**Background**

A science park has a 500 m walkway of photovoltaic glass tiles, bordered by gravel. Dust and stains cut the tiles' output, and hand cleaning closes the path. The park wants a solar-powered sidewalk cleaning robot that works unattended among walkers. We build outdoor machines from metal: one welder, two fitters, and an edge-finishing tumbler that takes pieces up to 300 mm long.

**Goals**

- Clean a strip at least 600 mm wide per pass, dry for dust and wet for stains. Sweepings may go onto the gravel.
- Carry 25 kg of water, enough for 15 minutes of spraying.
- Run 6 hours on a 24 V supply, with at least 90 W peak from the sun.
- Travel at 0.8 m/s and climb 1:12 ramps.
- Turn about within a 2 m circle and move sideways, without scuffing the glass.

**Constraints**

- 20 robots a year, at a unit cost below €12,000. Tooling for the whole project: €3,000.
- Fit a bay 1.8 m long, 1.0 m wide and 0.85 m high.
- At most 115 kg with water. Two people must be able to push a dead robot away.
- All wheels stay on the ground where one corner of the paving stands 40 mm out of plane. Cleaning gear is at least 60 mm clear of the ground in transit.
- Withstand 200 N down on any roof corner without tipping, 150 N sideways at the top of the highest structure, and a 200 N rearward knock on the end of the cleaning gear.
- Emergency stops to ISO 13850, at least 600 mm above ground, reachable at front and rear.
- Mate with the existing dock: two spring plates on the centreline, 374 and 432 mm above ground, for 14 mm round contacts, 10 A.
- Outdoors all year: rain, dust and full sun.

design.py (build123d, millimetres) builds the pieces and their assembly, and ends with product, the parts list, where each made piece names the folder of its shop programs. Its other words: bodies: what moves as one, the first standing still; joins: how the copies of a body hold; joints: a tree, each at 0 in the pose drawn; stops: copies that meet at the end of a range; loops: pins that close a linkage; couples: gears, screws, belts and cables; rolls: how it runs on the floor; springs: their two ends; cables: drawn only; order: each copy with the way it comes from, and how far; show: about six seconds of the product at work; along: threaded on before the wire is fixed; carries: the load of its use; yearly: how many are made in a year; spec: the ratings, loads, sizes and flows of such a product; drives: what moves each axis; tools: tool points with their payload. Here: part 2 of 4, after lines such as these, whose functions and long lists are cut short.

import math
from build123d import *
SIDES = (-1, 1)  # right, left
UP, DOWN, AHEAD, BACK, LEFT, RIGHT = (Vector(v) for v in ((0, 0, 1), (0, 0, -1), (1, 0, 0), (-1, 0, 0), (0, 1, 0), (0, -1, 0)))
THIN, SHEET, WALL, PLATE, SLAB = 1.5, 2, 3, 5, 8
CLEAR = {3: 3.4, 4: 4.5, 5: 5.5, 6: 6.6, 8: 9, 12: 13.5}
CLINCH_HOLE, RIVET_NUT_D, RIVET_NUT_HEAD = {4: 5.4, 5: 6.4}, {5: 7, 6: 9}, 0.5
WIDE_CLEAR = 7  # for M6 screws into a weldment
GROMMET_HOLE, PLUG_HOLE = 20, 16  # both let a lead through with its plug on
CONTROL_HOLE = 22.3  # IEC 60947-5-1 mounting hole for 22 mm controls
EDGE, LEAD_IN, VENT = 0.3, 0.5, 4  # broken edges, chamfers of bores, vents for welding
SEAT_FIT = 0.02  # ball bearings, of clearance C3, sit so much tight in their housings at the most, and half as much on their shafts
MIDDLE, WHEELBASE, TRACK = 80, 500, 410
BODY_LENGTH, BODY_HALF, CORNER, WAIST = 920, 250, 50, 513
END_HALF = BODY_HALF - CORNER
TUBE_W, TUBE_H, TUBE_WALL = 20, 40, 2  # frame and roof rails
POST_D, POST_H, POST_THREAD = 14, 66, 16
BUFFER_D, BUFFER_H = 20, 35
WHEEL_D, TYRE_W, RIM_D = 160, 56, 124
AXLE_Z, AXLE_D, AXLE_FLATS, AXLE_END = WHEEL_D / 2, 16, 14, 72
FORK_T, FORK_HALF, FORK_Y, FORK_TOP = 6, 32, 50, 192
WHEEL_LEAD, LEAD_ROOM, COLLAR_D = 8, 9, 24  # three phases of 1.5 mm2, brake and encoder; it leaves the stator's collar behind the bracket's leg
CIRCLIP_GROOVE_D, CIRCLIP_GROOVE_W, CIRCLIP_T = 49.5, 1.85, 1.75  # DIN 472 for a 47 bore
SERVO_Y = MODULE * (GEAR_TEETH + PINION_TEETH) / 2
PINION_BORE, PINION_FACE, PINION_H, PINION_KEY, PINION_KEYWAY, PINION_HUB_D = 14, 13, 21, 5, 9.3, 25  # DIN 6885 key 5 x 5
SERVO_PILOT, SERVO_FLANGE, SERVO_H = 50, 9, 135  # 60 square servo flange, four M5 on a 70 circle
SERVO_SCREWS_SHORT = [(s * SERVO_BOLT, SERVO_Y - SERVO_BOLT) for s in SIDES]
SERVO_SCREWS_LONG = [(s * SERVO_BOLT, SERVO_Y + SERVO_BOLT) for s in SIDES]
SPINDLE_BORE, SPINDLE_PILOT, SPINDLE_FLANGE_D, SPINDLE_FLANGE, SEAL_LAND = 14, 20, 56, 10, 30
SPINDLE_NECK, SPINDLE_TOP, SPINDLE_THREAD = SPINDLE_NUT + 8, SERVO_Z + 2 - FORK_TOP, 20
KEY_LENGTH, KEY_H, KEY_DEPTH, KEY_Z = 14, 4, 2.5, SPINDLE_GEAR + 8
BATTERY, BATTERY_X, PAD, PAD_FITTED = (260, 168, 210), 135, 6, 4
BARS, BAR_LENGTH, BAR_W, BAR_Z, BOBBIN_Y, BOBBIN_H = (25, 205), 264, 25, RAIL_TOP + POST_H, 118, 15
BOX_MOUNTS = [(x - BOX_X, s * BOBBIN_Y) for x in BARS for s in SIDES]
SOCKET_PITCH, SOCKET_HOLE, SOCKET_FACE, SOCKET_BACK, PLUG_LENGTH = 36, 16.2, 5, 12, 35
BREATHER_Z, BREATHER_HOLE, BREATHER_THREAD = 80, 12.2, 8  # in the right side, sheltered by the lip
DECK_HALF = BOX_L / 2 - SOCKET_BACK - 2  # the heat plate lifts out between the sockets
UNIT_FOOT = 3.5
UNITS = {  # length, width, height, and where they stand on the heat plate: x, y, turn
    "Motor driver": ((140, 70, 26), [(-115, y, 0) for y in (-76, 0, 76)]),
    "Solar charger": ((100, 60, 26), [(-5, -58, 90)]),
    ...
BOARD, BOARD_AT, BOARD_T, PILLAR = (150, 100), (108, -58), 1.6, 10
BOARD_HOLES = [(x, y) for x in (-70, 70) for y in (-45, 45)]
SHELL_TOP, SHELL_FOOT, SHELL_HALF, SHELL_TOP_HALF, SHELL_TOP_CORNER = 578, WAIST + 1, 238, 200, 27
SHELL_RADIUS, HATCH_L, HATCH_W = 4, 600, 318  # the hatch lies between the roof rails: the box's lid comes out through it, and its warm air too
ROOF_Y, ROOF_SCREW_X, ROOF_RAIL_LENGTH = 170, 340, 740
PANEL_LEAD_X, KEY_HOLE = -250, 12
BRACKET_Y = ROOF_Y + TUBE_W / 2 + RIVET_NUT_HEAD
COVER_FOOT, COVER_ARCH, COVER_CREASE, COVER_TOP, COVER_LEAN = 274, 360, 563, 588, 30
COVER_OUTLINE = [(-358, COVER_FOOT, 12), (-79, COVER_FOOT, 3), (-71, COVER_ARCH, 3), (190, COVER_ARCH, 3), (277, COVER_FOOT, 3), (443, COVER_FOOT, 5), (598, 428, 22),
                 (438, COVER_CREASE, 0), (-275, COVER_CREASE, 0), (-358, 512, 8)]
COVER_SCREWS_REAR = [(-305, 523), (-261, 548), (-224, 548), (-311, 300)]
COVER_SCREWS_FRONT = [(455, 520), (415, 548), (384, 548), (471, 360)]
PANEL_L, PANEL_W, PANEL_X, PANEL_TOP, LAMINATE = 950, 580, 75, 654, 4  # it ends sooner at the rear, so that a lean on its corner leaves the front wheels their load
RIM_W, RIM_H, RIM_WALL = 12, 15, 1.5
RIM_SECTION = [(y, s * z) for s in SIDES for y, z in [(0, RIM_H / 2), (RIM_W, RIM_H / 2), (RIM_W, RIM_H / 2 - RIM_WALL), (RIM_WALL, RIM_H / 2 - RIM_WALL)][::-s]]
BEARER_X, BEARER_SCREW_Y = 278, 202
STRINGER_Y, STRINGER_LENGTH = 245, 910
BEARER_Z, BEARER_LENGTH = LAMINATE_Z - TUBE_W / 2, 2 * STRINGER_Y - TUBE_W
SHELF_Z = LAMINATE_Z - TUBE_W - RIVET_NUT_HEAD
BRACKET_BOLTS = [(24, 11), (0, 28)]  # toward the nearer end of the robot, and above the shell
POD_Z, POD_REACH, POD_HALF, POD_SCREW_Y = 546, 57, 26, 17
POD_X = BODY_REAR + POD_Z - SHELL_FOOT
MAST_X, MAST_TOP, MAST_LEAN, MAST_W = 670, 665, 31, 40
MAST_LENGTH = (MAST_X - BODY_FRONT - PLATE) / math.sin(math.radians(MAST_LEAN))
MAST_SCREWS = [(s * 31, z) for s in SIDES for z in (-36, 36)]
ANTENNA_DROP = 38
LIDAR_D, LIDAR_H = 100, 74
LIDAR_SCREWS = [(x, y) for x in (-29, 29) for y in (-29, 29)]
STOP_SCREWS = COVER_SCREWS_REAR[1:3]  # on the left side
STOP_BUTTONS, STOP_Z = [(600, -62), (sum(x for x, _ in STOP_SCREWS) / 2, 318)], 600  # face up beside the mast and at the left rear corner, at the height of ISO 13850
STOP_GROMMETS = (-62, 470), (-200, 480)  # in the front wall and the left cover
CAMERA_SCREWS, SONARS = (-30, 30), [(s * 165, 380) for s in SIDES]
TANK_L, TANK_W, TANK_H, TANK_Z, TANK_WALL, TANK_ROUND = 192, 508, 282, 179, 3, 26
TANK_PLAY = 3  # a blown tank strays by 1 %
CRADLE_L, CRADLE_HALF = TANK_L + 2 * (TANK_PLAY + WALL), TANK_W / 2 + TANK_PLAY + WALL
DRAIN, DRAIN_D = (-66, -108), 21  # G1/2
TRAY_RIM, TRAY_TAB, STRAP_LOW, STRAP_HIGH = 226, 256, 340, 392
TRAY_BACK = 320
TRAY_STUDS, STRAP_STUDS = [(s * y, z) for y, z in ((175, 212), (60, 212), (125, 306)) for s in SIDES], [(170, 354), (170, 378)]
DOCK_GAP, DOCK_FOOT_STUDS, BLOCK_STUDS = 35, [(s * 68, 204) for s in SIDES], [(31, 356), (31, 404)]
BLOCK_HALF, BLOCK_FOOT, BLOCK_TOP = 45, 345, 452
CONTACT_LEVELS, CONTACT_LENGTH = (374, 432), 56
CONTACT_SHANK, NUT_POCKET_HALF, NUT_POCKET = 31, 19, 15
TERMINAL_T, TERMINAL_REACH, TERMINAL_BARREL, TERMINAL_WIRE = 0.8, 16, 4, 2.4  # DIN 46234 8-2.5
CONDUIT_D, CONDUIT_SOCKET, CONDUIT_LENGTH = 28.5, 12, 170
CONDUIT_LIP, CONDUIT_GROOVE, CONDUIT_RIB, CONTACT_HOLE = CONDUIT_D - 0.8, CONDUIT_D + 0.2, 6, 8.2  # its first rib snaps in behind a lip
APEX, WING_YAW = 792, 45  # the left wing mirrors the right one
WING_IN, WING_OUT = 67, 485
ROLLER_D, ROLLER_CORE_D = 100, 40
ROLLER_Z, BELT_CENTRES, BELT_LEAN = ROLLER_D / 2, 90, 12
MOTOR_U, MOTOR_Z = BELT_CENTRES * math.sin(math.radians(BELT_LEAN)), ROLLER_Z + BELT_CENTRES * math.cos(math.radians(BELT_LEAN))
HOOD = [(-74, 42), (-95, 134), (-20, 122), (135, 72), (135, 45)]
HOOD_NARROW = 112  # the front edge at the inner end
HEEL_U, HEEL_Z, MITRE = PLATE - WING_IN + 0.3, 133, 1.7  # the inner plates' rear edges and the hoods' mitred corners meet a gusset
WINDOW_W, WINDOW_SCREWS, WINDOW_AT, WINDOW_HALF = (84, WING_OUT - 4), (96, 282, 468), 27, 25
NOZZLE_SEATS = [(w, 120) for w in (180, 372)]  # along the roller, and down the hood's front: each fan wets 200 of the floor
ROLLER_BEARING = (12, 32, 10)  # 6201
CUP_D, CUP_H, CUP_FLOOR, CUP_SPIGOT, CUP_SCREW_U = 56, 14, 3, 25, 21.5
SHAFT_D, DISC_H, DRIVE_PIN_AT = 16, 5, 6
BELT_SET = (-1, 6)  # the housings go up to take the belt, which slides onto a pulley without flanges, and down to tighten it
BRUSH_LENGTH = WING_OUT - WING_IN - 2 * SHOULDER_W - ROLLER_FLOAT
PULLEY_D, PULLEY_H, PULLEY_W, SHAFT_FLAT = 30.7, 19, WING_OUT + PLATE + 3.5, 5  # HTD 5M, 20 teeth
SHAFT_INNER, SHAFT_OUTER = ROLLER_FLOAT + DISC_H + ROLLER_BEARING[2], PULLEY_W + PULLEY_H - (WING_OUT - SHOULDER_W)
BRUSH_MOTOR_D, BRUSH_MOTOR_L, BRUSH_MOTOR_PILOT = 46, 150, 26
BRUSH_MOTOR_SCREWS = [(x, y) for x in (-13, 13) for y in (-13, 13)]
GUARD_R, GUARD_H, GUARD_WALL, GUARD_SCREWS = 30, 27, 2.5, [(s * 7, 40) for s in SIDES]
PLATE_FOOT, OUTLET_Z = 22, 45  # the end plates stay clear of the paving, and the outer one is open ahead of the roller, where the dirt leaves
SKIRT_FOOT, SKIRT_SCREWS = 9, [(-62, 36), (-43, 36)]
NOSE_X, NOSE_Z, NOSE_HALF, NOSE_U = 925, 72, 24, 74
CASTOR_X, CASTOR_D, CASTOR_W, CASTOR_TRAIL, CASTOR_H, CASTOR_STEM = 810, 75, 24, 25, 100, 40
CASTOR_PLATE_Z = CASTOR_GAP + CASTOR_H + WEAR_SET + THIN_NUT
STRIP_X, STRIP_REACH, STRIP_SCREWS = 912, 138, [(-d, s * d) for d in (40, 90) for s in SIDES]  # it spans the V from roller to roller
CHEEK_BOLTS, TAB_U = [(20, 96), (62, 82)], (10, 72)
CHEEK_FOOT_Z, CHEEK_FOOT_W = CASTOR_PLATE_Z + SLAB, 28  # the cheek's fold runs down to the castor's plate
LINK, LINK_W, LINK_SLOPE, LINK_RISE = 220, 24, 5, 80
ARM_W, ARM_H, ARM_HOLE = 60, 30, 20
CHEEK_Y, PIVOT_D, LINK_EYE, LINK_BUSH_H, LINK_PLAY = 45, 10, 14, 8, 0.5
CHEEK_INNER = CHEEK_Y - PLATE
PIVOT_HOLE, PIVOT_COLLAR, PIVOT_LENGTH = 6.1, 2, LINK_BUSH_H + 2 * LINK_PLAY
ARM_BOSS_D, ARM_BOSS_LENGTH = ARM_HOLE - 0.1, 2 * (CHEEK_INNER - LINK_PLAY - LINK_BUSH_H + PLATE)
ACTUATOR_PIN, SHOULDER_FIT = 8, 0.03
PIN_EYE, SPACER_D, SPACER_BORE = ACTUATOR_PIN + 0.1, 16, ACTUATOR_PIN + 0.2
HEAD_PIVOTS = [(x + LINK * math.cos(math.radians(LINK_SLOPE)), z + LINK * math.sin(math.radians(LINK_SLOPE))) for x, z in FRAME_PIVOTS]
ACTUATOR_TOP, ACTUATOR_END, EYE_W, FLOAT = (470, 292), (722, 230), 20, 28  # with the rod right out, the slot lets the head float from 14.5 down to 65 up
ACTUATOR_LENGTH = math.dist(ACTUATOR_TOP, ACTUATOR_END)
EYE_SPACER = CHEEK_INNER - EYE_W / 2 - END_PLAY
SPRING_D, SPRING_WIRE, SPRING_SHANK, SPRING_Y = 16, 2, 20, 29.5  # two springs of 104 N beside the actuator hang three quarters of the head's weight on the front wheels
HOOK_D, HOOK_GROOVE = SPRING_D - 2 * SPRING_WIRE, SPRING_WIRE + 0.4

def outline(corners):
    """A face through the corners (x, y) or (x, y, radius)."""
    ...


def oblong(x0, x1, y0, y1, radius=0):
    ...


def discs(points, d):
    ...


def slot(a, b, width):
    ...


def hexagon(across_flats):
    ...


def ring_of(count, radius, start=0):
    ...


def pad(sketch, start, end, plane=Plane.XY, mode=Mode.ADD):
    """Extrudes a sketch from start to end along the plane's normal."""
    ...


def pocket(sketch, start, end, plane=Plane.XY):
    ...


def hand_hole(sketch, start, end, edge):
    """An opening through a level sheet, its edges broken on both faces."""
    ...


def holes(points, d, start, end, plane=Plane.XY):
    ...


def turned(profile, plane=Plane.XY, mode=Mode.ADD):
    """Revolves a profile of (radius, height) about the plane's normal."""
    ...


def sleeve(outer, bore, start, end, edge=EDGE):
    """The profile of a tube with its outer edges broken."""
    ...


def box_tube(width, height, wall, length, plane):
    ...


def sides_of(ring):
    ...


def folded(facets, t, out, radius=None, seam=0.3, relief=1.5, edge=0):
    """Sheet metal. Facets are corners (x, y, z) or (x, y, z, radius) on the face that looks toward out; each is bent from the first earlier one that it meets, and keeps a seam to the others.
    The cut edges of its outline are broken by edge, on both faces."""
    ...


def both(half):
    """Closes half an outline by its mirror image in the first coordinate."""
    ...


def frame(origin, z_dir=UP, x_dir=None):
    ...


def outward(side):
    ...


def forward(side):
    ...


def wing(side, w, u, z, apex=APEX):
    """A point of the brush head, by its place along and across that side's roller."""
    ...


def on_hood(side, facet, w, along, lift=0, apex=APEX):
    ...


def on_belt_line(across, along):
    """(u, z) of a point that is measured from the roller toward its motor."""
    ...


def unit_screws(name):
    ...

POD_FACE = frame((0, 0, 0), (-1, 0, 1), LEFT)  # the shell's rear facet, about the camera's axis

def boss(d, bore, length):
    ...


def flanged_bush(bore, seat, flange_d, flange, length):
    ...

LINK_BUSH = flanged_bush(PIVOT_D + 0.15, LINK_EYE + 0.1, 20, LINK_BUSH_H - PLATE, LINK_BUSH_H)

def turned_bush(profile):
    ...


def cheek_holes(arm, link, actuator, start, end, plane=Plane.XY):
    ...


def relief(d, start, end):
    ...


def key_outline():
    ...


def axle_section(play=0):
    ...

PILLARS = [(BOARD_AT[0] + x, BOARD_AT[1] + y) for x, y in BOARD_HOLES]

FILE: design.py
def make_heat_plate():
    with BuildPart() as plate:
        pad(oblong(-DECK_HALF, DECK_HALF, -130, 130, 8), 0, PLATE)
        pocket(oblong(BOARD_AT[0] - 60, BOARD_AT[0] + 60, BOARD_AT[1] - 40, BOARD_AT[1] + 45, 8), 0, PLATE)
        holes(BOX_MOUNTS, CLEAR[6], 0, PLATE)
        holes([p for name in UNITS for p in unit_screws(name)], 4, 0, PLATE)
        holes(PILLARS, 3, 0, PLATE)
    return plate.part


def make_controller_board():
    with BuildPart() as board:
        pad(oblong(-BOARD[0] / 2, BOARD[0] / 2, -BOARD[1] / 2, BOARD[1] / 2), 0, BOARD_T)
        holes(BOARD_HOLES, 3.2, 0, BOARD_T)
    return board.part


# ---------------------------------------------------------------- Shell, covers, roof and mast


def make_top_shell(edge=EDGE):
    """A faceted lid, about the middle of its top."""
    drop = SHELL_TOP - SHELL_FOOT
    octagon = lambda x, y, cut, z: [(x, cut - y, z), (x, y - cut, z), (x - cut, y, z), (cut - x, y, z), (-x, y - cut, z), (-x, cut - y, z), (cut - x, -y, z), (x - cut, -y, z)]
    top, foot = octagon(BODY_LENGTH / 2 - drop, SHELL_TOP_HALF, SHELL_TOP_CORNER, 0), octagon(BODY_LENGTH / 2, SHELL_HALF, SHELL_HALF - END_HALF, -drop)
    pod = Plane(Pos(POD_X - MIDDLE, 0, POD_Z - SHELL_TOP) * POD_FACE.location)
    with BuildPart() as shell:
        folded([top, *[[a, b, d, c] for (a, b), (c, d) in zip(sides_of(top), sides_of(foot))]], THIN, UP, SHELL_RADIUS, edge=edge)
        holes([(x, s * ROOF_Y) for x in (-ROOF_SCREW_X, ROOF_SCREW_X) for s in SIDES], WIDE_CLEAR, -THIN, 0)
        hand_hole(oblong(-HATCH_L / 2, HATCH_L / 2, -HATCH_W / 2, HATCH_W / 2, 15), -THIN, 0, edge)
        holes([(s * POD_SCREW_Y, 0) for s in SIDES], 4, -THIN, 0, pod)
        holes([(0, 0)], PLUG_HOLE, -THIN, 0, pod)
    return shell.part


def make_camera_pod():
    with BuildPart() as pod:
        pad(outline([(-16, -16), (16, 16), (-POD_REACH, 13, 4), (-POD_REACH, -13, 4)]), -POD_HALF, POD_HALF, Plane.XZ)
        holes([(0, 0)], 16.2, -POD_REACH, 16, Plane.YZ)
        holes([(s * POD_SCREW_Y, 0) for s in SIDES], 2.7, 0, 13, POD_FACE)
    return pod.part


def make_side_cover_right(edge=EDGE):
    """Its inner face lies on y = 0."""
    y, (front, rear) = -SHEET, [x for x, z, _ in COVER_OUTLINE if z == COVER_CREASE]
    face = [(x, y, z, r) for x, z, r in COVER_OUTLINE]
    flange = [(rear, y, COVER_CREASE), (front, y, COVER_CREASE), (front - 30, y + COVER_LEAN, COVER_TOP, 4), (rear + 25, y + COVER_LEAN, COVER_TOP, 4)]
    with BuildPart() as cover:
        folded([face, flange], SHEET, RIGHT, edge=edge)
        holes(COVER_SCREWS_REAR, CLEAR[5], -SHEET, SHEET, Plane.XZ)
        for x, z in COVER_SCREWS_FRONT:  # slots take up the welded frame's length
            pocket(slot((x - 1.5, z), (x + 1.5, z), CLEAR[5]), -SHEET, SHEET, Plane.XZ)
    return cover.part


def make_side_cover_left(edge=EDGE):
    with BuildPart() as cover:
        add(mirror(make_side_cover_right(edge), Plane.XZ, mode=Mode.PRIVATE))
        holes([STOP_GROMMETS[1]], GROMMET_HOLE, -SHEET, SHEET, Plane.XZ)
    return cover.part


def make_stop_bracket():
    """Holds the rear stop button clear of the roof; its leg lies on the cover, at y = 0."""
    (x, y), half = STOP_BUTTONS[1], 30
    reach = y - BODY_HALF - SHEET
    shelf = [(a, b, STOP_Z, r) for a, b, r in both([(half, 0, 0), (21, reach + 21, 18)])]
    leg = [(a, 0, b, r) for a, b, r in both([(half, STOP_Z, 0), (half, STOP_SCREWS[0][1] - 20, 6)])]
    with BuildPart() as bracket:
        folded([shelf, leg], PLATE, UP)
        holes([(0, reach)], CONTROL_HOLE, STOP_Z - PLATE, STOP_Z)
        holes([(a - x, z) for a, z in STOP_SCREWS], CLEAR[5], -PLATE, 0, Plane.XZ)
    return bracket.part


def make_roof_rail():
    with BuildPart() as rail:
        box_tube(TUBE_W, TUBE_H, TUBE_WALL, ROOF_RAIL_LENGTH, Plane.YZ)
        holes([(s * ROOF_SCREW_X, 0) for s in SIDES], WIDE_CLEAR, -TUBE_H, 0)
        holes([(s * ROOF_SCREW_X, 0) for s in SIDES], KEY_HOLE, 0, TUBE_H)
        holes([(s * (BEARER_X + x), z - TUBE_H / 2) for s in SIDES for x, z in BRACKET_BOLTS], RIVET_NUT_D[5], 0, TUBE_W, Plane.XZ)
    return rail.part


def make_roof_bracket_right():
    """At the right rear corner, and turned about at the left front one; its back lies on y = 0."""
    top, reach = SHELF_Z - SHELL_TOP, BRACKET_Y - BEARER_SCREW_Y
    leg = [(-56, 0, 2, 2), (10, 0, 2, 2), (18, 0, 28), (18, 0, top), (-18, 0, top), (-18, 0, 28)]
    shelf = [(-18, 0, top), (18, 0, top), (18, reach - 10, top, 4), (-18, reach - 10, top, 4)]
    with BuildPart() as bracket:
        folded([leg, shelf], WALL, LEFT)
        holes([(-x, z) for x, z in BRACKET_BOLTS], CLEAR[5], 0, WALL, Plane.XZ)
        holes([(0, reach)], CLEAR[5], top - WALL, top)
    return bracket.part


def make_roof_bracket_left():
    return mirror(make_roof_bracket_right(), Plane.XZ)


def make_bearer():
    with BuildPart() as bearer:
        box_tube(TUBE_W, TUBE_W, TUBE_WALL, BEARER_LENGTH, Plane.XZ)
        holes([(0, s * BEARER_SCREW_Y) for s in SIDES], RIVET_NUT_D[5], -TUBE_W, 0)
    return bearer.part


def make_stringer():
    """Carries the panel's overhanging ends when someone leans on them."""
    with BuildPart() as stringer:
        box_tube(TUBE_W, TUBE_W, TUBE_WALL, STRINGER_LENGTH, Plane.YZ)
    return stringer.part


def rim(length):
    """A mitred channel along x, its back on y = 0 and open toward +y."""
    with BuildPart() as channel:
        pad(outline(both([(length / 2, 0), (length / 2 - RIM_W, RIM_W)])), -RIM_H / 2, RIM_H / 2)
        pad(outline(RIM_SECTION), -length / 2, length / 2, Plane.YZ, Mode.INTERSECT)
    return channel.part


def make_long_rim():
    return rim(PANEL_L)


def make_short_rim():
    return rim(PANEL_W)


def make_mast_tube():
    """Along z, from the middle of its foot."""
    top, foot = (MAST_W * math.tan(math.radians(a)) for a in (MAST_LEAN, 90 - MAST_LEAN))
    with BuildPart() as tube:
        box_tube(MAST_W, MAST_W, TUBE_WALL, 3 * MAST_LENGTH, Plane.XY)
        pad(outline([(-MAST_W, foot), (MAST_W, -foot), (MAST_W, MAST_LENGTH + top), (-MAST_W, MAST_LENGTH - top)]), -MAST_W, MAST_W, Plane.XZ, Mode.INTERSECT)
        holes([(0, MAST_LENGTH - ANTENNA_DROP)], PLUG_HOLE, -MAST_W, 0, Plane.YZ)
    return tube.part


def make_mast_foot():
    with BuildPart() as foot:
        pad(oblong(-41, 41, -49, 49, 8), 0, PLATE)
        holes(MAST_SCREWS, CLEAR[5], 0, PLATE)
        holes([(0, 0)], 28, 0, PLATE)
    return foot.part


def make_mast_top():
    with BuildPart() as top:
        pad(discs([(0, 0)], LIDAR_D + 2), 0, PLATE)
        holes(LIDAR_SCREWS, CLEAR[4], 0, PLATE)
        holes([(0, 0)], 24, 0, PLATE)
    return top.part


def make_stop_lug():
    """Holds the front stop button on the mast's right side; about the button."""
    mast = -MAST_W / 2 - STOP_BUTTONS[0][1]
    with BuildPart() as lug:
        pad(outline([(9, mast), (50, mast), (18, -21, 16), (-21, -21, 19), (-21, 16, 16)]), -PLATE, 0)
        holes([(0, 0)], CONTROL_HOLE, -PLATE, 0)
    return lug.part


# ---------------------------------------------------------------- Tank cradle, drawn about the tank's middle with z above the floor


def make_tank_tray(edge=EDGE):
    x, y, z = CRADLE_L / 2, CRADLE_HALF, TANK_Z - WALL
    floor = [(-x, -y, z), (x, -y, z), (x, y, z), (-x, y, z)]
    sides = [[(a, s * y, b, r) for a, b, r in both([(x, z, 0), (x, TRAY_RIM, 0), (70, TRAY_RIM, 4), (38, TRAY_TAB, 4)])] for s in SIDES]
    rim = [(y, z, 0), (y, TRAY_RIM, 0)]
    back = [*rim, (200, TRAY_RIM, 8), (138, TRAY_BACK, 8), (100, TRAY_BACK, 8), (50, TRAY_RIM + 8, 8)]
    ends = [[(s * x, a, b, r) for a, b, r in both(half)] for s, half in zip(SIDES, (rim, back))]
    with BuildPart() as tray:
        folded([floor, *sides, *ends], WALL, DOWN, edge=edge)
        holes(TRAY_STUDS, 6, x - WALL, x, Plane.YZ)
        holes(DOCK_FOOT_STUDS, 5, -x, WALL - x, Plane.YZ)
        hand_hole(discs([DRAIN], 32 + 2 * TANK_PLAY), z, TANK_Z, edge)
    return tray.part


def make_tank_strap_right():
    x, y = CRADLE_L / 2, -CRADLE_HALF
    side = [(a, y, b, r) for a, b, r in both([(37, 302, 4), (64, STRAP_LOW + 12, 5), (80, STRAP_LOW, 4), (x, STRAP_LOW, 0), (x, STRAP_HIGH, 0), (68, STRAP_HIGH, 4), (37, 418, 4)])]
    front = [(x, y, STRAP_LOW), (x, y, STRAP_HIGH), (x, -152, STRAP_HIGH, 5), (x, -152, STRAP_LOW, 5)]
    rear = [(-x, a, b, r) for a, b, r in [(y, STRAP_LOW, 0), (-125, STRAP_LOW, 3), (-88, 248, 4), (-18, 248, 4), (-18, 418, 4), (-95, 418, 4), (-130, STRAP_HIGH, 4), (y, STRAP_HIGH, 0)]]
    with BuildPart() as strap:
        folded([side, front, rear], WALL, RIGHT)
        holes([(-a, b) for a, b in STRAP_STUDS], 6, x - WALL, x, Plane.YZ)
        holes([(-a, b) for a, b in BLOCK_STUDS], 5, -x, WALL - x, Plane.YZ)
    return strap.part


def make_tank_strap_left():
    return mirror(make_tank_strap_right(), Plane.XZ)


def make_dock_plate():
    """Its outer face lies on x = 0."""
    foot, knee = (104, 170), (94, 296)
    face = [(0, y, z, r) for y, z, r in both([(*foot, 0), (*knee, 0), (54, 352, 10), (54, 456, 6)])]
    wings = [[(0, s * foot[0], foot[1]), (0, s * knee[0], knee[1]), (32, s * knee[0], knee[1], 4), (32, s * foot[0], foot[1], 4)] for s in SIDES]
    with BuildPart() as plate:
        folded([face, *wings], WALL, BACK)
        pocket(outline(both([(15, 184, 6), (30, 214, 12), (30, 298, 12), (11, 336, 6)])), 0, WALL, Plane.YZ)
        holes(DOCK_FOOT_STUDS + [(s * y, z) for s in SIDES for y, z in BLOCK_STUDS], CLEAR[5], 0, WALL, Plane.YZ)
        holes([(0, z) for z in CONTACT_LEVELS], 32, 0, WALL, Plane.YZ)
    return plate.part


def wire_channel():
    return oblong(-NUT_POCKET_HALF, NUT_POCKET_HALF, 6, BLOCK_TOP - BLOCK_FOOT - 6, 7)


def block_outline():
    return oblong(-BLOCK_HALF, BLOCK_HALF, 0, BLOCK_TOP - BLOCK_FOOT, 5)


BLOCK_HOLES = [(s * y, z - BLOCK_FOOT) for s in SIDES for y, z in BLOCK_STUDS]


def make_contact_block():
    """Lies on its outer face, with y upward from its lower edge."""
    with BuildPart() as block:
        pad(block_outline(), 0, DOCK_GAP)
        pocket(wire_channel(), DOCK_GAP - NUT_POCKET, DOCK_GAP)
        holes(BLOCK_HOLES, CLEAR[5], 0, DOCK_GAP)
        holes([(0, z - BLOCK_FOOT) for z in CONTACT_LEVELS], CONTACT_HOLE, 0, DOCK_GAP)
        holes([(0, DOCK_GAP / 2)], CONDUIT_LIP, -CONDUIT_SOCKET, 0, Plane.XZ)
        holes([(0, DOCK_GAP / 2)], CONDUIT_GROOVE, -CONDUIT_SOCKET, CONDUIT_RIB - CONDUIT_SOCKET, Plane.XZ)
    return block.part


CONTACT_NOSE = [(4.5, CONTACT_LENGTH), (7, CONTACT_LENGTH - 4), (7, 22), (10, 19), (10, 14), (13, 14), (14, 13), (14, 0)]
CONTACT_STEM = [(3.2, -CONTACT_SHANK), (4, 0.8 - CONTACT_SHANK), (4, 0)]
CONTACT_RELIEF = (6.2, -17, -14)


def make_contact():
    with BuildPart() as contact:
        turned([(0, CONTACT_LENGTH), *CONTACT_NOSE, *reversed(CONTACT_STEM), (0, -CONTACT_SHANK)])
        relief(*CONTACT_RELIEF)
    return contact.part


def make_dock_spacer():
    with BuildPart() as spacer:
        turned(sleeve(POST_D, CLEAR[5], 0, DOCK_GAP))
    return spacer.part


# ---------------------------------------------------------------- Brush head: aluminium, TIG welded, white powder coat


def make_hood_right(edge=EDGE):
    """About the point of the V. Its rear corner is mitred where it meets the gusset."""
    at = lambda w, corner: tuple(wing(-1, w, *corner, apex=0))
    mitre = lambda corner: max(WING_IN, MITRE - corner[0])
    facets = {(a, b): [at(mitre(a), a), at(WING_OUT, a), at(WING_OUT, b), at(mitre(b), b)] for a, b in zip(HOOD, HOOD[1:])}
    (u0, z0), (u1, z1) = HOOD[1:3]
    facets[HOOD[1], HOOD[2]].append(at(WING_IN, (MITRE - WING_IN, z0 + (z1 - z0) * (MITRE - WING_IN - u0) / (u1 - u0))))
    skirt, top, front, lip = facets.values()
    (u0, z0), (u1, z1) = HOOD[2:4]
    front[3] = lip[0] = at(WING_IN, (HOOD_NARROW, z0 + (z1 - z0) * (HOOD_NARROW - u0) / (u1 - u0)))
    lip[3] = at(WING_IN, (HOOD_NARROW, HOOD[4][1] + 7))
    with BuildPart() as hood:
        folded([front, top, skirt, lip], SHEET, UP, edge=edge)
        for a, b in zip(WINDOW_SCREWS, WINDOW_SCREWS[1:]):
            pocket(oblong(12, b - a - 12, -13, 13, 6), -SHEET, 0, on_hood(-1, "top", a, WINDOW_AT, apex=0))
        holes([(w, 0) for w in WINDOW_SCREWS], CLINCH_HOLE[4], -SHEET, 0, on_hood(-1, "top", 0, WINDOW_AT, apex=0))
        for seat in NOZZLE_SEATS:
            holes([(0, 0)], 10.3, -SHEET, 0, on_hood(-1, "front", *seat, apex=0))
    return hood.part


def make_hood_left(edge=EDGE):
    return mirror(make_hood_right(edge), Plane.XZ)


def make_window():
    with BuildPart() as window:
        pad(oblong(*WINDOW_W, -WINDOW_HALF, WINDOW_HALF, 4), 0, WALL)
        holes([(w, 0) for w in WINDOW_SCREWS], 5, 0, WALL)
    return window.part


def roller_seat():
    """The slot that a bearing housing slides up into, and the slots of its two screws."""
    low, high = (ROLLER_Z + z for z in BELT_SET)
    pocket(slot((0, high), (0, -ROLLER_Z), CUP_SPIGOT + 0.4), -PLATE, PLATE)
    for s in SIDES:
        pocket(slot((s * CUP_SCREW_U, low), (s * CUP_SCREW_U, high), CLEAR[5]), -PLATE, PLATE)


def make_outer_plate():
    """x is u, y the height above the floor."""
    with BuildPart() as plate:
        pad(outline([(-71, PLATE_FOOT, 8), (34, PLATE_FOOT, 8), (56, ROLLER_Z, 12), (138, OUTLET_Z, 4), (138, 75, 4), (-19, 125), (-99, 138, 3)]), -PLATE / 2, PLATE / 2)
        pad(slot((0, ROLLER_Z), (MOTOR_U, MOTOR_Z), 2 * GUARD_R), -PLATE / 2, PLATE / 2)
        roller_seat()
        holes([(MOTOR_U, MOTOR_Z)], BRUSH_MOTOR_PILOT + 0.2, -PLATE, PLATE)
        holes([on_belt_line(x, BELT_CENTRES + y) for x, y in BRUSH_MOTOR_SCREWS], CLEAR[4], -PLATE, PLATE)
        holes([*(on_belt_line(*p) for p in GUARD_SCREWS), *SKIRT_SCREWS], 4, -PLATE, PLATE)
    return plate.part


def make_skirt():
    """A soft corner under the outer plate, which holds back the spray and gives way on a slab's lip."""
    with BuildPart() as skirt:
        pad(outline([(-76, 44, 3), (-73, 28, 10), (-44, SKIRT_FOOT, 6), (-6, SKIRT_FOOT, 2), (-6, 17, 2), (-22, 23, 10), (-34, 34, 6), (-34, 44, 3)]), -WALL / 2, WALL / 2)
        holes(SKIRT_SCREWS, CLEAR[4], -WALL, WALL)
    return skirt.part


def make_inner_plate():
    """x is u, y the height above the floor. The strip brush passes through the notch in its front."""
    front, deck = HOOD_NARROW + 3, NOSE_Z - WALL
    with BuildPart() as plate:
        pad(outline([(HEEL_U, PLATE_FOOT), (34, PLATE_FOOT, 8), (NOSE_U, deck, 4), (97, deck, 3), (101, ROLLER_Z, 3), (front, ROLLER_Z, 3), (front, 82, 4), (-19, 125), (HEEL_U, HEEL_Z)]), -PLATE / 2, PLATE / 2)
        roller_seat()
        holes(CHEEK_BOLTS, CLEAR[6], -PLATE, PLATE)
    return plate.part


def make_hood_gusset():
    """It stands in the mitre between the hoods, proud of them for the welds, and ties them to both inner plates; about the point of the V."""
    on_mitre = lambda u: u / forward(1).X
    front, ((low_u, low), (high_u, high)) = on_mitre(HEEL_U) - SHEET / 2, HOOD[:2]
    with BuildPart() as gusset:
        pad(outline([(front, low), (front, HEEL_Z), (on_mitre(high_u - WALL), high + WALL, 3), (on_mitre(low_u - WALL), low, 3)]), -SHEET / 2, SHEET / 2, Plane.XZ)
    return gusset.part


def make_nose():
    """The bar that ties the inner plates ahead of the castor, about the point of the V."""
    corner = lambda side, u: wing(side, WING_IN - PLATE, u, NOSE_Z, apex=0)
    tips, shoulders, drop = [Vector(NOSE_X - APEX, s * NOSE_HALF, NOSE_Z) for s in SIDES], [corner(s, HOOD_NARROW + 3) for s in SIDES], DOWN * 20
    deck = [corner(-1, NOSE_U), shoulders[0], *tips, shoulders[1], corner(1, NOSE_U), (NOSE_U / forward(1).X, 0, NOSE_Z, 12)]
    lips = [[a, b, b + drop, a + drop] for a, b in [tips, *[(p + (tip - p).normalized() * 4, tip) for p, tip in zip(shoulders, tips)]]]
    with BuildPart() as nose:
        folded([[tuple(p) for p in facet] for facet in (deck, *lips)], WALL, UP)
        holes([(STRIP_X + x - APEX, y) for x, y in STRIP_SCREWS], CLEAR[5], NOSE_Z - WALL, NOSE_Z)
    return nose.part


def make_head_cheek_right():
    """One side of the tower that sits in the V of the inner plates and takes the lift's pins; about the point of the V."""
    face, low, high, (back, front) = WING_IN - PLATE, HEAD_PIVOTS[0][1] - 15, HEAD_PIVOTS[1][1] + 15, TAB_U
    crease = CHEEK_Y / math.sin(math.radians(WING_YAW)) - face
    at = lambda u, z, r=0: (*wing(-1, face, u, z, apex=0), r)
    rear = HEAD_PIVOTS[0][0] - APEX - 15
    toe = at(crease, CHEEK_FOOT_Z)
    side = [toe, at(crease, high), (rear, -CHEEK_Y, high, 14), (rear, -CHEEK_Y, low, 14), (toe[0] - CHEEK_FOOT_W, -CHEEK_Y, CHEEK_FOOT_Z, 6)]
    tab = [at(crease, high), toe, at(back, CHEEK_FOOT_Z, 3), at(back, 86, 6), at(front, 70, 6), at(front, CASTOR_PLATE_Z + 16, 20), at(22, high, 8)]
    with BuildPart() as cheek:
        folded([side, tab], PLATE, RIGHT)
        cheek_holes(*([(x - APEX, z)] for x, z in (*HEAD_PIVOTS, ACTUATOR_END)), CHEEK_INNER, CHEEK_Y, Plane.XZ)
        holes(CHEEK_BOLTS, CLEAR[6], -PLATE, 0, frame(wing(-1, face, 0, 0, apex=0), outward(-1), forward(-1)))
    return cheek.part


def make_head_cheek_left():
    return mirror(make_head_cheek_right(), Plane.XZ)


def make_castor_plate():
    """Welded between the head's cheeks; about the castor's stem."""
    corner = lambda side, u: tuple(wing(side, WING_IN - 2 * PLATE, u, 0, apex=APEX - CASTOR_X))[:2]
    back, front = TAB_U[0] + 3, TAB_U[1] - 12
    with BuildPart() as plate:
        pad(outline([corner(-1, back), corner(-1, front), (18, -14, 12), (18, 14, 12), corner(1, front), corner(1, back), (-26, 0, 40)]), 0, SLAB)
        holes([(0, 0)], CLEAR[12], 0, SLAB)
    return plate.part


def journal(length, seat=0):
    """A roller shaft's end, from its tip to the body: (radius, distance beyond the shoulder). It is a sliding fit, but for the length of the seat."""
    loose, tight = (ROLLER_BEARING[0] - SEAT_FIT) / 2, (ROLLER_BEARING[0] + SEAT_FIT / 2) / 2
    root = [(loose, seat + 0.5), (tight, seat), (tight, 0)] if seat else [(loose, 0)]
    return [(loose - 0.5, length), (loose, length - 0.5), *root, (SHAFT_D / 2 - 0.3, 0), (SHAFT_D / 2, -0.3)]


OUTER_JOURNAL, INNER_JOURNAL = journal(SHAFT_OUTER, DISC_H + ROLLER_BEARING[2]), journal(SHAFT_INNER)  # the inner bearing comes off by hand, and the worn brush after it


def make_roller_shaft():
    """Along z from its inner shoulder."""
    end = BRUSH_LENGTH + SHAFT_OUTER
    with BuildPart() as shaft:
        turned([(0, end), *[(r, BRUSH_LENGTH + z) for r, z in OUTER_JOURNAL], *[(r, -z) for r, z in reversed(INNER_JOURNAL)], (0, -SHAFT_INNER)])
        pocket(oblong(SHAFT_FLAT, SHAFT_D, -SHAFT_D, SHAFT_D), end - PULLEY_H, end)
        holes([(0, BRUSH_LENGTH - DRIVE_PIN_AT)], 4, -SHAFT_D, SHAFT_D, Plane.YZ)
    return shaft.part


CUP_SEAT, CUP_HOLE = (ROLLER_BEARING[1] - SEAT_FIT / 2) / 2, 19  # through the hole a sleeve presses the inner ring onto its shaft
CUP_BORE = [(CUP_SEAT + LEAD_IN, CUP_H), (CUP_SEAT, CUP_H - LEAD_IN), (CUP_SEAT, CUP_FLOOR), (13.5, CUP_FLOOR), (13.5, CUP_FLOOR - 1), (CUP_HOLE / 2, CUP_FLOOR - 1)]
CUP_BACK = [(CUP_SPIGOT / 2 - 0.5, -4), (CUP_SPIGOT / 2, -3.5), (CUP_SPIGOT / 2, 0), (CUP_D / 2 - 0.5, 0), (CUP_D / 2, 0.5)]


def make_bearing_housing():
    with BuildPart() as housing:
        turned([*CUP_BORE, (CUP_BORE[-1][0], CUP_BACK[0][1]), *CUP_BACK, (CUP_D / 2, CUP_H - 0.5), (CUP_D / 2 - 0.5, CUP_H)])
        holes([(s * CUP_SCREW_U, 0) for s in SIDES], 5, 0, CUP_H)
    return housing.part


SPLASH_DISC = flanged_bush(ROLLER_BEARING[0] + 0.1, 17, CUP_D, 3, DISC_H)


def make_splash_disc():
    return turned_bush(SPLASH_DISC)


def make_belt_guard():
    """Open toward z = 0, with the roller at the origin and the motor along y."""
    ends = (0, 0), (0, BELT_CENTRES)
    with BuildPart() as guard:
        pad(slot(*ends, 2 * GUARD_R), 0, GUARD_H)
        fillet(guard.edges().group_by(Axis.Z)[-1], 2)
        pocket(slot(*ends, 2 * (GUARD_R - GUARD_WALL)), 0, GUARD_H - GUARD_WALL)
        pad(slot(*GUARD_SCREWS, 11), 0, GUARD_H - GUARD_WALL)
        pad(discs([ends[0]], 24), GUARD_H, GUARD_H + 1)
        holes(GUARD_SCREWS, CLEAR[4], 0, GUARD_H)
        holes(GUARD_SCREWS, 7.8, 20, GUARD_H)
    return guard.part

# ---------------------------------------------------------------- Lift


def make_lift_arm():
    """A box, stiff in torsion, that keeps the head level with the front axle; along x from its rear pivot, with its pins along z."""
    with BuildPart() as arm:
        box_tube(ARM_H, ARM_W, TUBE_WALL, LINK + ARM_H, Plane.YZ.offset(LINK / 2))
        holes([(0, 0), (LINK, 0)], ARM_HOLE, -ARM_W, ARM_W)
    return arm.part


def make_arm_boss():
    return boss(ARM_BOSS_D, LINK_EYE, ARM_BOSS_LENGTH)


def make_lift_link():
    with BuildPart() as link:
        pad(slot((0, 0), (LINK, 0), LINK_W), -PLATE / 2, PLATE / 2)
        holes([(0, 0), (LINK, 0)], LINK_EYE, -PLATE, PLATE)
    return link.part


def make_link_bush():
    return turned_bush(LINK_BUSH)


PIVOT_SLEEVE = flanged_bush(PIVOT_HOLE, PIVOT_D - 0.04, 18, PIVOT_COLLAR, PIVOT_COLLAR + PIVOT_LENGTH)


def make_pivot_sleeve():
    """Its screw clamps it to the cheek, and the link turns on it."""
    with BuildPart() as pivot_sleeve:
        turned(PIVOT_SLEEVE)
    return pivot_sleeve.part


SPACER_GROOVE = [CHEEK_INNER - SPRING_Y + s * HOOK_GROOVE / 2 for s in SIDES]


def make_eye_spacer():
    """Centres the actuator's eye, and takes a spring's hook in its groove."""
    with BuildPart() as spacer:
        turned(sleeve(SPACER_D, SPACER_BORE, 0, EYE_SPACER))
        relief(HOOK_D, *SPACER_GROOVE)
    return spacer.part


# ---------------------------------------------------------------- Standard parts

CAP_HEAD = {3: 5.5, 4: 7, 5: 8.5, 6: 10, 8: 13}
BUTTON_HEAD = {4: (7.6, 2.2), 5: (9.5, 2.75), 6: (10.5, 3.3)}
KEY_SIZE = {3: 2.5, 4: 3, 5: 4, 6: 5, 8: 6}
NUT_FLATS = {4: 7, 5: 8, 6: 10, 8: 13, 10: 16, 12: 18, 16: 24}
CENTRE = [(0, 0)]


def shank(m, length, top=0):
    return [(m / 2, top), (m / 2, 0.12 * m - length), (0.38 * m, -length), (0, -length)]


def make_cap_screw(m, length):
    r = CAP_HEAD[m] / 2
    with BuildPart() as screw:
        turned([(0, m), (0.9 * r, m), (r, 0.9 * m), (r, 0), *shank(m, length)])
        pocket(hexagon(KEY_SIZE[m]), 0.45 * m, m)
    return screw.part


def make_button_screw(m, length):
    d, h = BUTTON_HEAD[m]
    with BuildPart() as screw:
        turned([(0, h), (0.22 * d, h), (0.4 * d, 0.6 * h), (d / 2, 0.15 * h), (d / 2, 0), *shank(m, length)])
        pocket(hexagon(KEY_SIZE[m - 1]), 0.3 * h, h)
    return screw.part


def make_tapping_screw(length):
    with BuildPart() as screw:
        turned([(0, 2.9), (2.25, 2.9), (3.3, 1.7), (3.3, 0), (1.75, 0), (1.75, 2.8 - length), (0.35, -length), (0, -length)])
    return screw.part


SHOULDER_SCREWS = {8: (13, 5.5, 4, 6, 11), 10: (16, 7, 5, 8, 13)}  # ISO 7379: head across and high, key, thread and its length


def make_shoulder_screw(d):
    head, h, key, m, thread = SHOULDER_SCREWS[d]
    r, length = (d - SHOULDER_FIT) / 2, 2 * CHEEK_Y
    with BuildPart() as screw:
        turned([(0, h), (head / 2 - 0.5, h), (head / 2, h - 0.5), (head / 2, 0), (r, 0), (r, -length), *shank(m, length + thread, -length)])
        pocket(hexagon(key), 0.4 * h, h)
    return screw.part


def make_lift_spring():
    """Along z from the middle of one hook to the other's. The coils are a tube"""
    r, ends = (HOOK_D + SPRING_WIRE) / 2, (SPRING_SHANK, ACTUATOR_LENGTH - SPRING_SHANK)
    with BuildPart() as spring:
        turned([(HOOK_D / 2, ends[0]), (SPRING_D / 2, ends[0]), (SPRING_D / 2, ends[1]), (HOOK_D / 2, ends[1])])
        for z, end, way in ((0, ends[0], UP), (ACTUATOR_LENGTH, ends[1], DOWN)):
            wire = discs([(r, 0)], SPRING_WIRE - 0.1)
            pad(wire, z, end)
            revolve(Plane.XY.offset(z) * wire, Axis((0, 0, z), way.cross(AHEAD)), 180)
    return spring.part


def make_pin(d, start, end):
    with BuildPart() as pin:
        turned(sleeve(d, 0, start, end, 0.1 * d))
    return pin.part


def make_stud(m, length):
    with BuildPart() as stud:
        turned([(0, 0), (m / 2, 0), (m / 2, length - 0.6), (m / 2 - 0.6, length), (0, length)])
    return stud.part


def make_nut(m, height, collar=0):
    with BuildPart() as nut:
        pad(hexagon(NUT_FLATS[m]), 0, height)
        if collar:
            pad(discs(CENTRE, 0.92 * NUT_FLATS[m]), height, height + collar)
        holes(CENTRE, m, 0, height + collar)
    return nut.part


def make_clinch_nut(m):
    with BuildPart() as nut:
        r = {4: 3.95, 5: 4.35}[m]
        turned([(m / 2, -0.9), (CLINCH_HOLE[m] / 2, -0.9), (CLINCH_HOLE[m] / 2, 0), (r, 0), (r, 2), (m / 2, 2)])
    return nut.part


def make_rivet_nut(m, length):
    r = RIVET_NUT_D[m] / 2
    with BuildPart() as nut:
        turned([(m / 2, -length), (r, -length), (r, 0), (r + 1, 0), (r + 1, RIVET_NUT_HEAD), (m / 2, RIVET_NUT_HEAD)])
    return nut.part


def make_ring(outer, bore, height):
    with BuildPart() as ring:
        turned([(bore / 2, 0), (outer / 2, 0), (outer / 2, height), (bore / 2, height)])
    return ring.part


def ball_track(r, width, play=0):
    return [(r, 0.35 * width - play), (r + 1.5, 0.35 * width - play), (r + 1.5, 0.65 * width + play), (r, 0.65 * width + play)]


def make_inner_ring(bearing):
    bore, outer, width = bearing
    land = (bore + 0.32 * (outer - bore)) / 2
    with BuildPart() as ring:
        turned([(bore / 2, 0, 0.6), (land, 0), *ball_track(land, width), (land, width), (bore / 2, width, 0.6)])
    return ring.part


def make_outer_ring(bearing):
    bore, outer, width = bearing
    gap = (bore + 0.32 * (outer - bore)) / 2 + 0.05
    with BuildPart() as ring:
        turned([(gap, 0.3), (outer / 2 - 0.16 * (outer - bore), 0.3), (outer / 2 - 0.16 * (outer - bore), 0), (outer / 2, 0, 0.6), (outer / 2, width, 0.6),
                (outer / 2 - 0.16 * (outer - bore), width), (outer / 2 - 0.16 * (outer - bore), width - 0.3), (gap, width - 0.3), *reversed(ball_track(gap, width, 0.05))])
    return ring.part


def make_circlip():
    with BuildPart() as clip:
        add(make_ring(CIRCLIP_GROOVE_D, 41.5, CIRCLIP_T))
        pocket(oblong(0, CIRCLIP_GROOVE_D, -5, 5), 0, CIRCLIP_T)
    return clip.part


def make_lip_seal(shaft, seat, width):
    """As sold: 0.2 over its seat, with the lip 0.6 under its shaft. Its closed side lies on z = 0."""
    r, lip, t = seat / 2 + 0.1, shaft / 2 - 0.3, width / 4
    with BuildPart() as seal:
        turned([(lip + t, 0), (r, 0), (r, width), (r - t, width), (r - t, t), (lip + 2 * t, t), (lip + 2 * t, 3.5 * t), (lip + t, 3.5 * t), (lip, 2.8 * t), (lip, 2.4 * t), (lip + t, 1.5 * t)])
    return seal.part


def make_cable_bush():
    r, bore = SPINDLE_BORE / 2 + 0.2, WHEEL_LEAD / 2 + 0.5
    with BuildPart() as bush:
        turned([(bore, 2), (r + 1.5, 2), (r + 1.5, 0), (r, 0), (r, -7), (r - 0.6, -8), (bore, -8)])
    return bush.part


def make_key():
    with BuildPart() as key:
        pad(key_outline(), 0, KEY_H)
    return key.part


def make_locknut():
    with BuildPart() as nut:
        turned(sleeve(32, SPINDLE_THREAD, 0, 6, 1))
        holes(ring_of(4, 16), 4, 0, 6)
    return nut.part


def make_socket():
    """Its flange and O-ring lie on the box, at z = 0."""
    with BuildPart() as socket:
        pad(hexagon(19), 0, SOCKET_FACE)
        pad(discs(CENTRE, 16), -SOCKET_BACK, 0)
        holes(CENTRE, 12, SOCKET_FACE - 8, SOCKET_FACE)
    return socket.part


def make_plug(d):
    """Moulded onto its lead; its ring screws into the socket, down to z = 0."""
    r = d / 2
    with BuildPart() as plug:
        turned([(0, -7), (6, -7), (6, 0), (r, 0), (r, 10), (r - 1, 10), (r - 1, 12), (r, 12), (r, 24), (5, PLUG_LENGTH), (0, PLUG_LENGTH)])
    return plug.part


def make_breather():
    """Its flange and O-ring lie on the box, at z = 0."""
    with BuildPart() as breather:
        pad(hexagon(17), 0, 7)
        pad(discs(CENTRE, 12), -BREATHER_THREAD, 0)
        holes(CENTRE, 6, -BREATHER_THREAD, 5.5)
        holes([(0, 4)], 2, -10, 10, Plane.XZ)
    return breather.part


def make_ring_terminal():
    """Its tongue lies on z = 0, and its barrel points to -y."""
    r = TERMINAL_BARREL / 2
    with BuildPart() as terminal:
        pad(discs(CENTRE, 14), 0, TERMINAL_T)
        pad(oblong(-r, r, -TERMINAL_REACH, 0), 0, TERMINAL_T)
        pad(discs([(0, TERMINAL_WIRE)], TERMINAL_BARREL), TERMINAL_REACH - 5, TERMINAL_REACH, Plane.XZ)
        holes(CENTRE, 8.4, 0, TERMINAL_T)
    return terminal.part


def make_grommet(sheet):
    r = GROMMET_HOLE / 2
    with BuildPart() as grommet:
        turned([(6, 2), (r + 2, 2), (r + 2, 0), (r, 0), (r, -sheet), (r + 1.5, -sheet), (r, -sheet - 2), (6, -sheet - 2)])
    return grommet.part


def make_buffer():
    with BuildPart() as buffer:
        turned([(0, BUFFER_H), (BUFFER_D / 2, BUFFER_H, 3), (BUFFER_D / 2, 0), *shank(6, 15)])
    return buffer.part


def make_bobbin():
    with BuildPart() as bobbin:
        turned([(0, BOBBIN_H - 7), (3, BOBBIN_H - 7), (3, BOBBIN_H), (10, BOBBIN_H), (10, 0), *shank(6, 8)])
    return bobbin.part


def make_pillar():
    with BuildPart() as pillar:
        pad(hexagon(5.5), 0, PILLAR)
        pad(discs(CENTRE, 3), -4, 0)
        holes(CENTRE, 3, PILLAR - 6, PILLAR)
    return pillar.part


# ---------------------------------------------------------------- Bought drives


def make_hub_stator():
    """Along z, which points inboard, from the middle of the tyre. The knob on its end is pulled and turned to hold the brake off."""
    face = FORK_Y - FORK_T
    with BuildPart() as stator:
        turned([(0, -22), (7.5, -22), (7.5, -14), (52, -14), (52, 14), (COLLAR_D / 2, 14), (COLLAR_D / 2, face), (0, face)])
        pad(axle_section(), face, AXLE_END)
        turned([(0, AXLE_END), (3, AXLE_END), (3, AXLE_END + 4), (6.5, AXLE_END + 4), (6.5, AXLE_END + 9, 2), (0, AXLE_END + 9)])
    return stator.part


def make_hub_rotor():
    r = RIM_D / 2
    with BuildPart() as rotor:
        turned([(0, -39), (11, -39), (14, -36), (15, -31), (30, -31), (32, -28), (42, -28), (44, -31), (48, -31), (50, -25), (r - 4, -25), (r - 3, -27), (r, -27), (r, 27), (r - 4, 27), (r - 5, 25),
                (20, 25), (18, 29), (12.05, 29), (12.05, 14.2), (53, 14.2), (53, -14.2), (7.55, -14.2), (7.55, -23), (0, -23)])
        pad(discs(ring_of(6, 37, 30), 7), -30.5, -28)
    return rotor.part


def make_tyre():
    r, half = WHEEL_D / 2, TYRE_W / 2
    grooves = [p for z in (-9, 9) for p in ((r, z - 1.5), (r - 2.5, z - 1), (r - 2.5, z + 1), (r, z + 1.5))]
    with BuildPart() as tyre:
        turned([(RIM_D / 2, -half), (r, -half, 12), *grooves, (r, half, 12), (RIM_D / 2, half)])
    return tyre.part


def make_servo_case():
    with BuildPart() as case:
        pad(oblong(-30, 30, -30, 30, 4), 0, SERVO_FLANGE)
        turned([(7.05, -3), (SERVO_PILOT / 2 - 0.02, -3), (SERVO_PILOT / 2 - 0.02, 0), (28.5, 0), (28.5, 56), (26, 56), (26, 60), (28.5, 60), (28.5, 112), (27, 112), (27, SERVO_H - 10, 3),
                (7, SERVO_H - 10), (7, SERVO_H), (0, SERVO_H), (0, 30.2), (15.2, 30.2), (15.2, 19.8), (7.05, 19.8)])
        holes(CENTRE, 14.1, 0, SERVO_FLANGE)
        holes([(x, y - SERVO_Y) for x, y in SERVO_SCREWS_SHORT + SERVO_SCREWS_LONG], CLEAR[5], 0, SERVO_FLANGE)
    return case.part


def make_servo_output():
    with BuildPart() as shaft:
        turned([(0, -28), (6.5, -28), (6.99, -27.5), (6.99, 20), (15, 20), (15, 30), (0, 30)])
        pad(oblong(4, 9, -PINION_KEY / 2, PINION_KEY / 2), -26, -10)
    return shaft.part


def make_brush_motor():
    """Its face lies on z = 0, and its shaft points to +z."""
    r = BRUSH_MOTOR_D / 2
    with BuildPart() as motor:
        turned([(6.05, 2), (BRUSH_MOTOR_PILOT / 2, 2), (BRUSH_MOTOR_PILOT / 2, 0), (r, 0), (r, -54), (r - 2, -54), (r - 2, -58), (r, -58), (r, 10 - BRUSH_MOTOR_L, 3), (6, 10 - BRUSH_MOTOR_L),
                (6, -BRUSH_MOTOR_L), (0, -BRUSH_MOTOR_L), (0, -28.2), (11.2, -28.2), (11.2, -19.8), (6.05, -19.8)])
        holes(BRUSH_MOTOR_SCREWS, 4, -9, 0)
    return motor.part


def make_brush_motor_shaft():
    end = PULLEY_W + PULLEY_H - WING_OUT
    with BuildPart() as shaft:
        turned([(0, end), (5.5, end), (6, end - 0.5), (6, -20), (11, -20), (11, -28), (0, -28)])
        pocket(oblong(SHAFT_FLAT, 10, -10, 10), end - PULLEY_H, end)
    return shaft.part


def make_pulley(flange_d=PULLEY_D):
    with BuildPart() as pulley:
        pad(discs(CENTRE, PULLEY_D), 0, PULLEY_H)
        for z in (0, PULLEY_H - 1.5):
            pad(discs(CENTRE, flange_d), z, z + 1.5)
        holes(CENTRE, 12.02, 0, PULLEY_H)
        holes([(0, PULLEY_H / 2)], 4, 0, 20, Plane.YZ)
    return pulley.part


def make_belt():
    with BuildPart() as belt:
        pad(slot((0, 0), (0, BELT_CENTRES), PULLEY_D + 3.4), 2, PULLEY_H - 2)
        pocket(slot((0, 0), (0, BELT_CENTRES), PULLEY_D), 0, PULLEY_H)
    return belt.part


def make_roller_brush():
    rows = 18
    at = lambda r, turn: ring_of(1, r, turn)[0]
    tufts = outline([p for a in (k * 360 / rows - 90 for k in range(rows)) for p in (at(ROLLER_CORE_D / 2 - 1, a - 6), at(ROLLER_D / 2, a - 6), at(ROLLER_D / 2, a), at(ROLLER_D / 2, a + 6), at(ROLLER_CORE_D / 2 - 1, a + 6))])
    with BuildPart() as brush:
        pad(discs(CENTRE, ROLLER_CORE_D), 0, BRUSH_LENGTH)
        pad(tufts, 1, BRUSH_LENGTH - 1)
        holes(CENTRE, SHAFT_D + 0.1, 0, BRUSH_LENGTH)
        pocket(oblong(-16, 16, -2.05, 2.05), BRUSH_LENGTH - DRIVE_PIN_AT - 2.5, BRUSH_LENGTH)
    return brush.part


def make_strip_brush():
    vee = lambda half: outline([(half, 0, 1.5 * half), (half - STRIP_REACH, STRIP_REACH), (-half - STRIP_REACH, STRIP_REACH), (-half, 0), (-half - STRIP_REACH, -STRIP_REACH), (half - STRIP_REACH, -STRIP_REACH)])
    with BuildPart() as brush:
        pad(vee(8), -14, 0)
        pad(vee(4), WALL - NOSE_Z + 1, -14)
        holes(STRIP_SCREWS, 5, -10, 0)
    return brush.part


CASTOR_DROP = CASTOR_H - CASTOR_D / 2


def make_castor_stem():
    """Its shoulder is z = 0."""
    with BuildPart() as stem:
        turned([(0, CASTOR_STEM), (5, CASTOR_STEM), (6, CASTOR_STEM - 1), (6, 0), (18, 0, 2), (18, -3), (6, -3), (6, -11), (11, -11), (11, -13), (0, -13)])
    return stem.part


def make_castor_fork():
    leg = outline([(12, -6), (-14, -6), (-CASTOR_TRAIL - 10, -CASTOR_DROP - 9, 8), (7 - CASTOR_TRAIL, -CASTOR_DROP - 9, 8)])
    inner, outer = CASTOR_W / 2 + 0.3, CASTOR_W / 2 + 2.3
    with BuildPart() as fork:
        turned([(6.05, -3.05), (20, -3.05, 2), (20, -10.95), (6.05, -10.95)])
        for s in SIDES:
            pad(leg, s * inner, s * outer, Plane.XZ)
        pad(discs([(-CASTOR_TRAIL, -CASTOR_DROP)], 8), -outer, outer, Plane.XZ)
    return fork.part


def make_castor_wheel():
    with BuildPart() as wheel:
        turned([(4.05, -CASTOR_W / 2), (CASTOR_D / 2, -CASTOR_W / 2, 8), (CASTOR_D / 2, CASTOR_W / 2, 8), (4.05, CASTOR_W / 2)])
    return wheel.part


def make_actuator_body():
    """Along z from its upper pin, which lies along y."""
    with BuildPart() as body:
        pad(slot((0, 0), (0, 14), 20), -EYE_W / 2, EYE_W / 2, Plane.XZ)
        pad(oblong(-18, 56, -19, 19, 17), 14, 44)
        pad(discs(CENTRE, 32), 44, 170)
        pad(discs([(37, 0)], 35), 44, 122)
        holes(CENTRE, 20.1, 64, 170)
        holes(CENTRE, PIN_EYE, -EYE_W, EYE_W, Plane.XZ)
    return body.part


def make_actuator_rod():
    """Along z to its lower pin. The eye is a slot, in which the head floats."""
    with BuildPart() as rod:
        pad(discs(CENTRE, 20), 92 - ACTUATOR_LENGTH, -FLOAT - 9)
        pad(slot((0, -FLOAT - 4), (0, 0), 20), -EYE_W / 2, EYE_W / 2, Plane.XZ)
        pocket(slot((0, -FLOAT), (0, 0), PIN_EYE), -EYE_W, EYE_W, Plane.XZ)
    return rod.part


# ---------------------------------------------------------------- Bought supply, sensors and water parts


REMOTE_SOCKET, CHARGE_SOCKET = [(s * 40, BATTERY[2] - 22) for s in SIDES]


def make_battery():
    x, y, z = BATTERY[0] / 2, BATTERY[1] / 2, BATTERY[2]
    with BuildPart() as battery:
        pad(oblong(-x, x, -y, y, 6), 0, z)
        pad(oblong(-32, 32, z - 46, z - 24, 3), -x - 16, -x, Plane.YZ)  # keyed two-pole socket
        pad(discs([REMOTE_SOCKET, CHARGE_SOCKET], 14), x, x + 10, Plane.YZ)
    return battery.part


def make_unit(name):
    """A cased module on a foot with two holes, with a row of keyed sockets on top."""
    (length, width, height), _ = UNITS[name]
    x, y = length / 2, width / 2
    with BuildPart() as unit:
        pad(oblong(-x, x, -y, y, 3), 0, UNIT_FOOT)
        pad(oblong(12 - x, x - 12, -y, y), UNIT_FOOT, height - 6)
        pad(oblong(15 - x, x - 15, -7, 7), height - 6, height)
        for s in SIDES:
            pad(oblong(12 - x, x - 12, s * y, s * (y - 2)), height - 6, height - 2)
        holes([(s * (x - 6), 0) for s in SIDES], CLEAR[4], 0, UNIT_FOOT)
    return unit.part


JUNCTION_H = 16


def make_solar_laminate():
    x, y = PANEL_L / 2 - RIM_WALL - 0.2, PANEL_W / 2 - RIM_WALL - 0.2
    with BuildPart() as laminate:
        pad(oblong(-x, x, -y, y), 0, LAMINATE)
        pad(oblong(PANEL_LEAD_X - PANEL_X - 50, PANEL_LEAD_X - PANEL_X + 25, -40, 40, 5), -JUNCTION_H, 0)
    return laminate.part


def make_lidar_housing():
    r = LIDAR_D / 2
    with BuildPart() as lidar:
        turned([(0, -4), (8, -4), (8, 0), (r, 0), (r, 19), (r - 4, 19), (r - 4, LIDAR_H - 9), (r, LIDAR_H - 9), (r, LIDAR_H, 3), (0, LIDAR_H)])
        holes(LIDAR_SCREWS, 4, 0, 9)
    return lidar.part


def make_lidar_window():
    return make_ring(LIDAR_D - 1, LIDAR_D - 8, LIDAR_H - 28)


def make_puck(d, height):
    with BuildPart() as puck:
        turned([(0, 0), (d / 2, 0), (d / 2, height, 3), (0, height)])
    return puck.part


def make_rear_camera():
    with BuildPart() as camera:
        turned([(0, -24), (8, -24), (8, 0), (10, 0), (10, 2), (6, 4), (5, 3), (0, 3)])
    return camera.part


def make_depth_camera():
    with BuildPart() as camera:
        pad(oblong(-45, 45, -13, 13, 12), 0, 25)
        pad(discs(CENTRE, 12), -10, 0)
        holes([(x, 0) for x in (-30, -8, 14, 32)], 11, 24, 25)
        holes([(x, 0) for x in CAMERA_SCREWS], 4, 0, 9)
    return camera.part


def make_sonar():
    with BuildPart() as sonar:
        turned([(0, -24), (5, -24), (5, -14), (11, -14), (11, 0), (14, 0), (13, 3), (8, 3), (8, 2), (0, 2)])
    return sonar.part


def make_control(head_d, head_h):
    """A 22 mm panel control with its thread and contact block behind the panel."""
    with BuildPart() as control:
        turned([(0, -48), (9, -48), (9, -14), (11, -14), (11, 0), (15, 0), (15, 7), (9, 7), (9, head_h - 10), (head_d / 2, head_h - 10), (head_d / 2, head_h, 7), (0, head_h)])
    return control.part


def make_level_sensor():
    """Its face looks at the tank through the rear wall."""
    with BuildPart() as sensor:
        turned([(0, -48), (9, -48), (9, -14), (11, -14), (11, 0), (15, 0), (15, 3.5), (0, 3.5)])
    return sensor.part
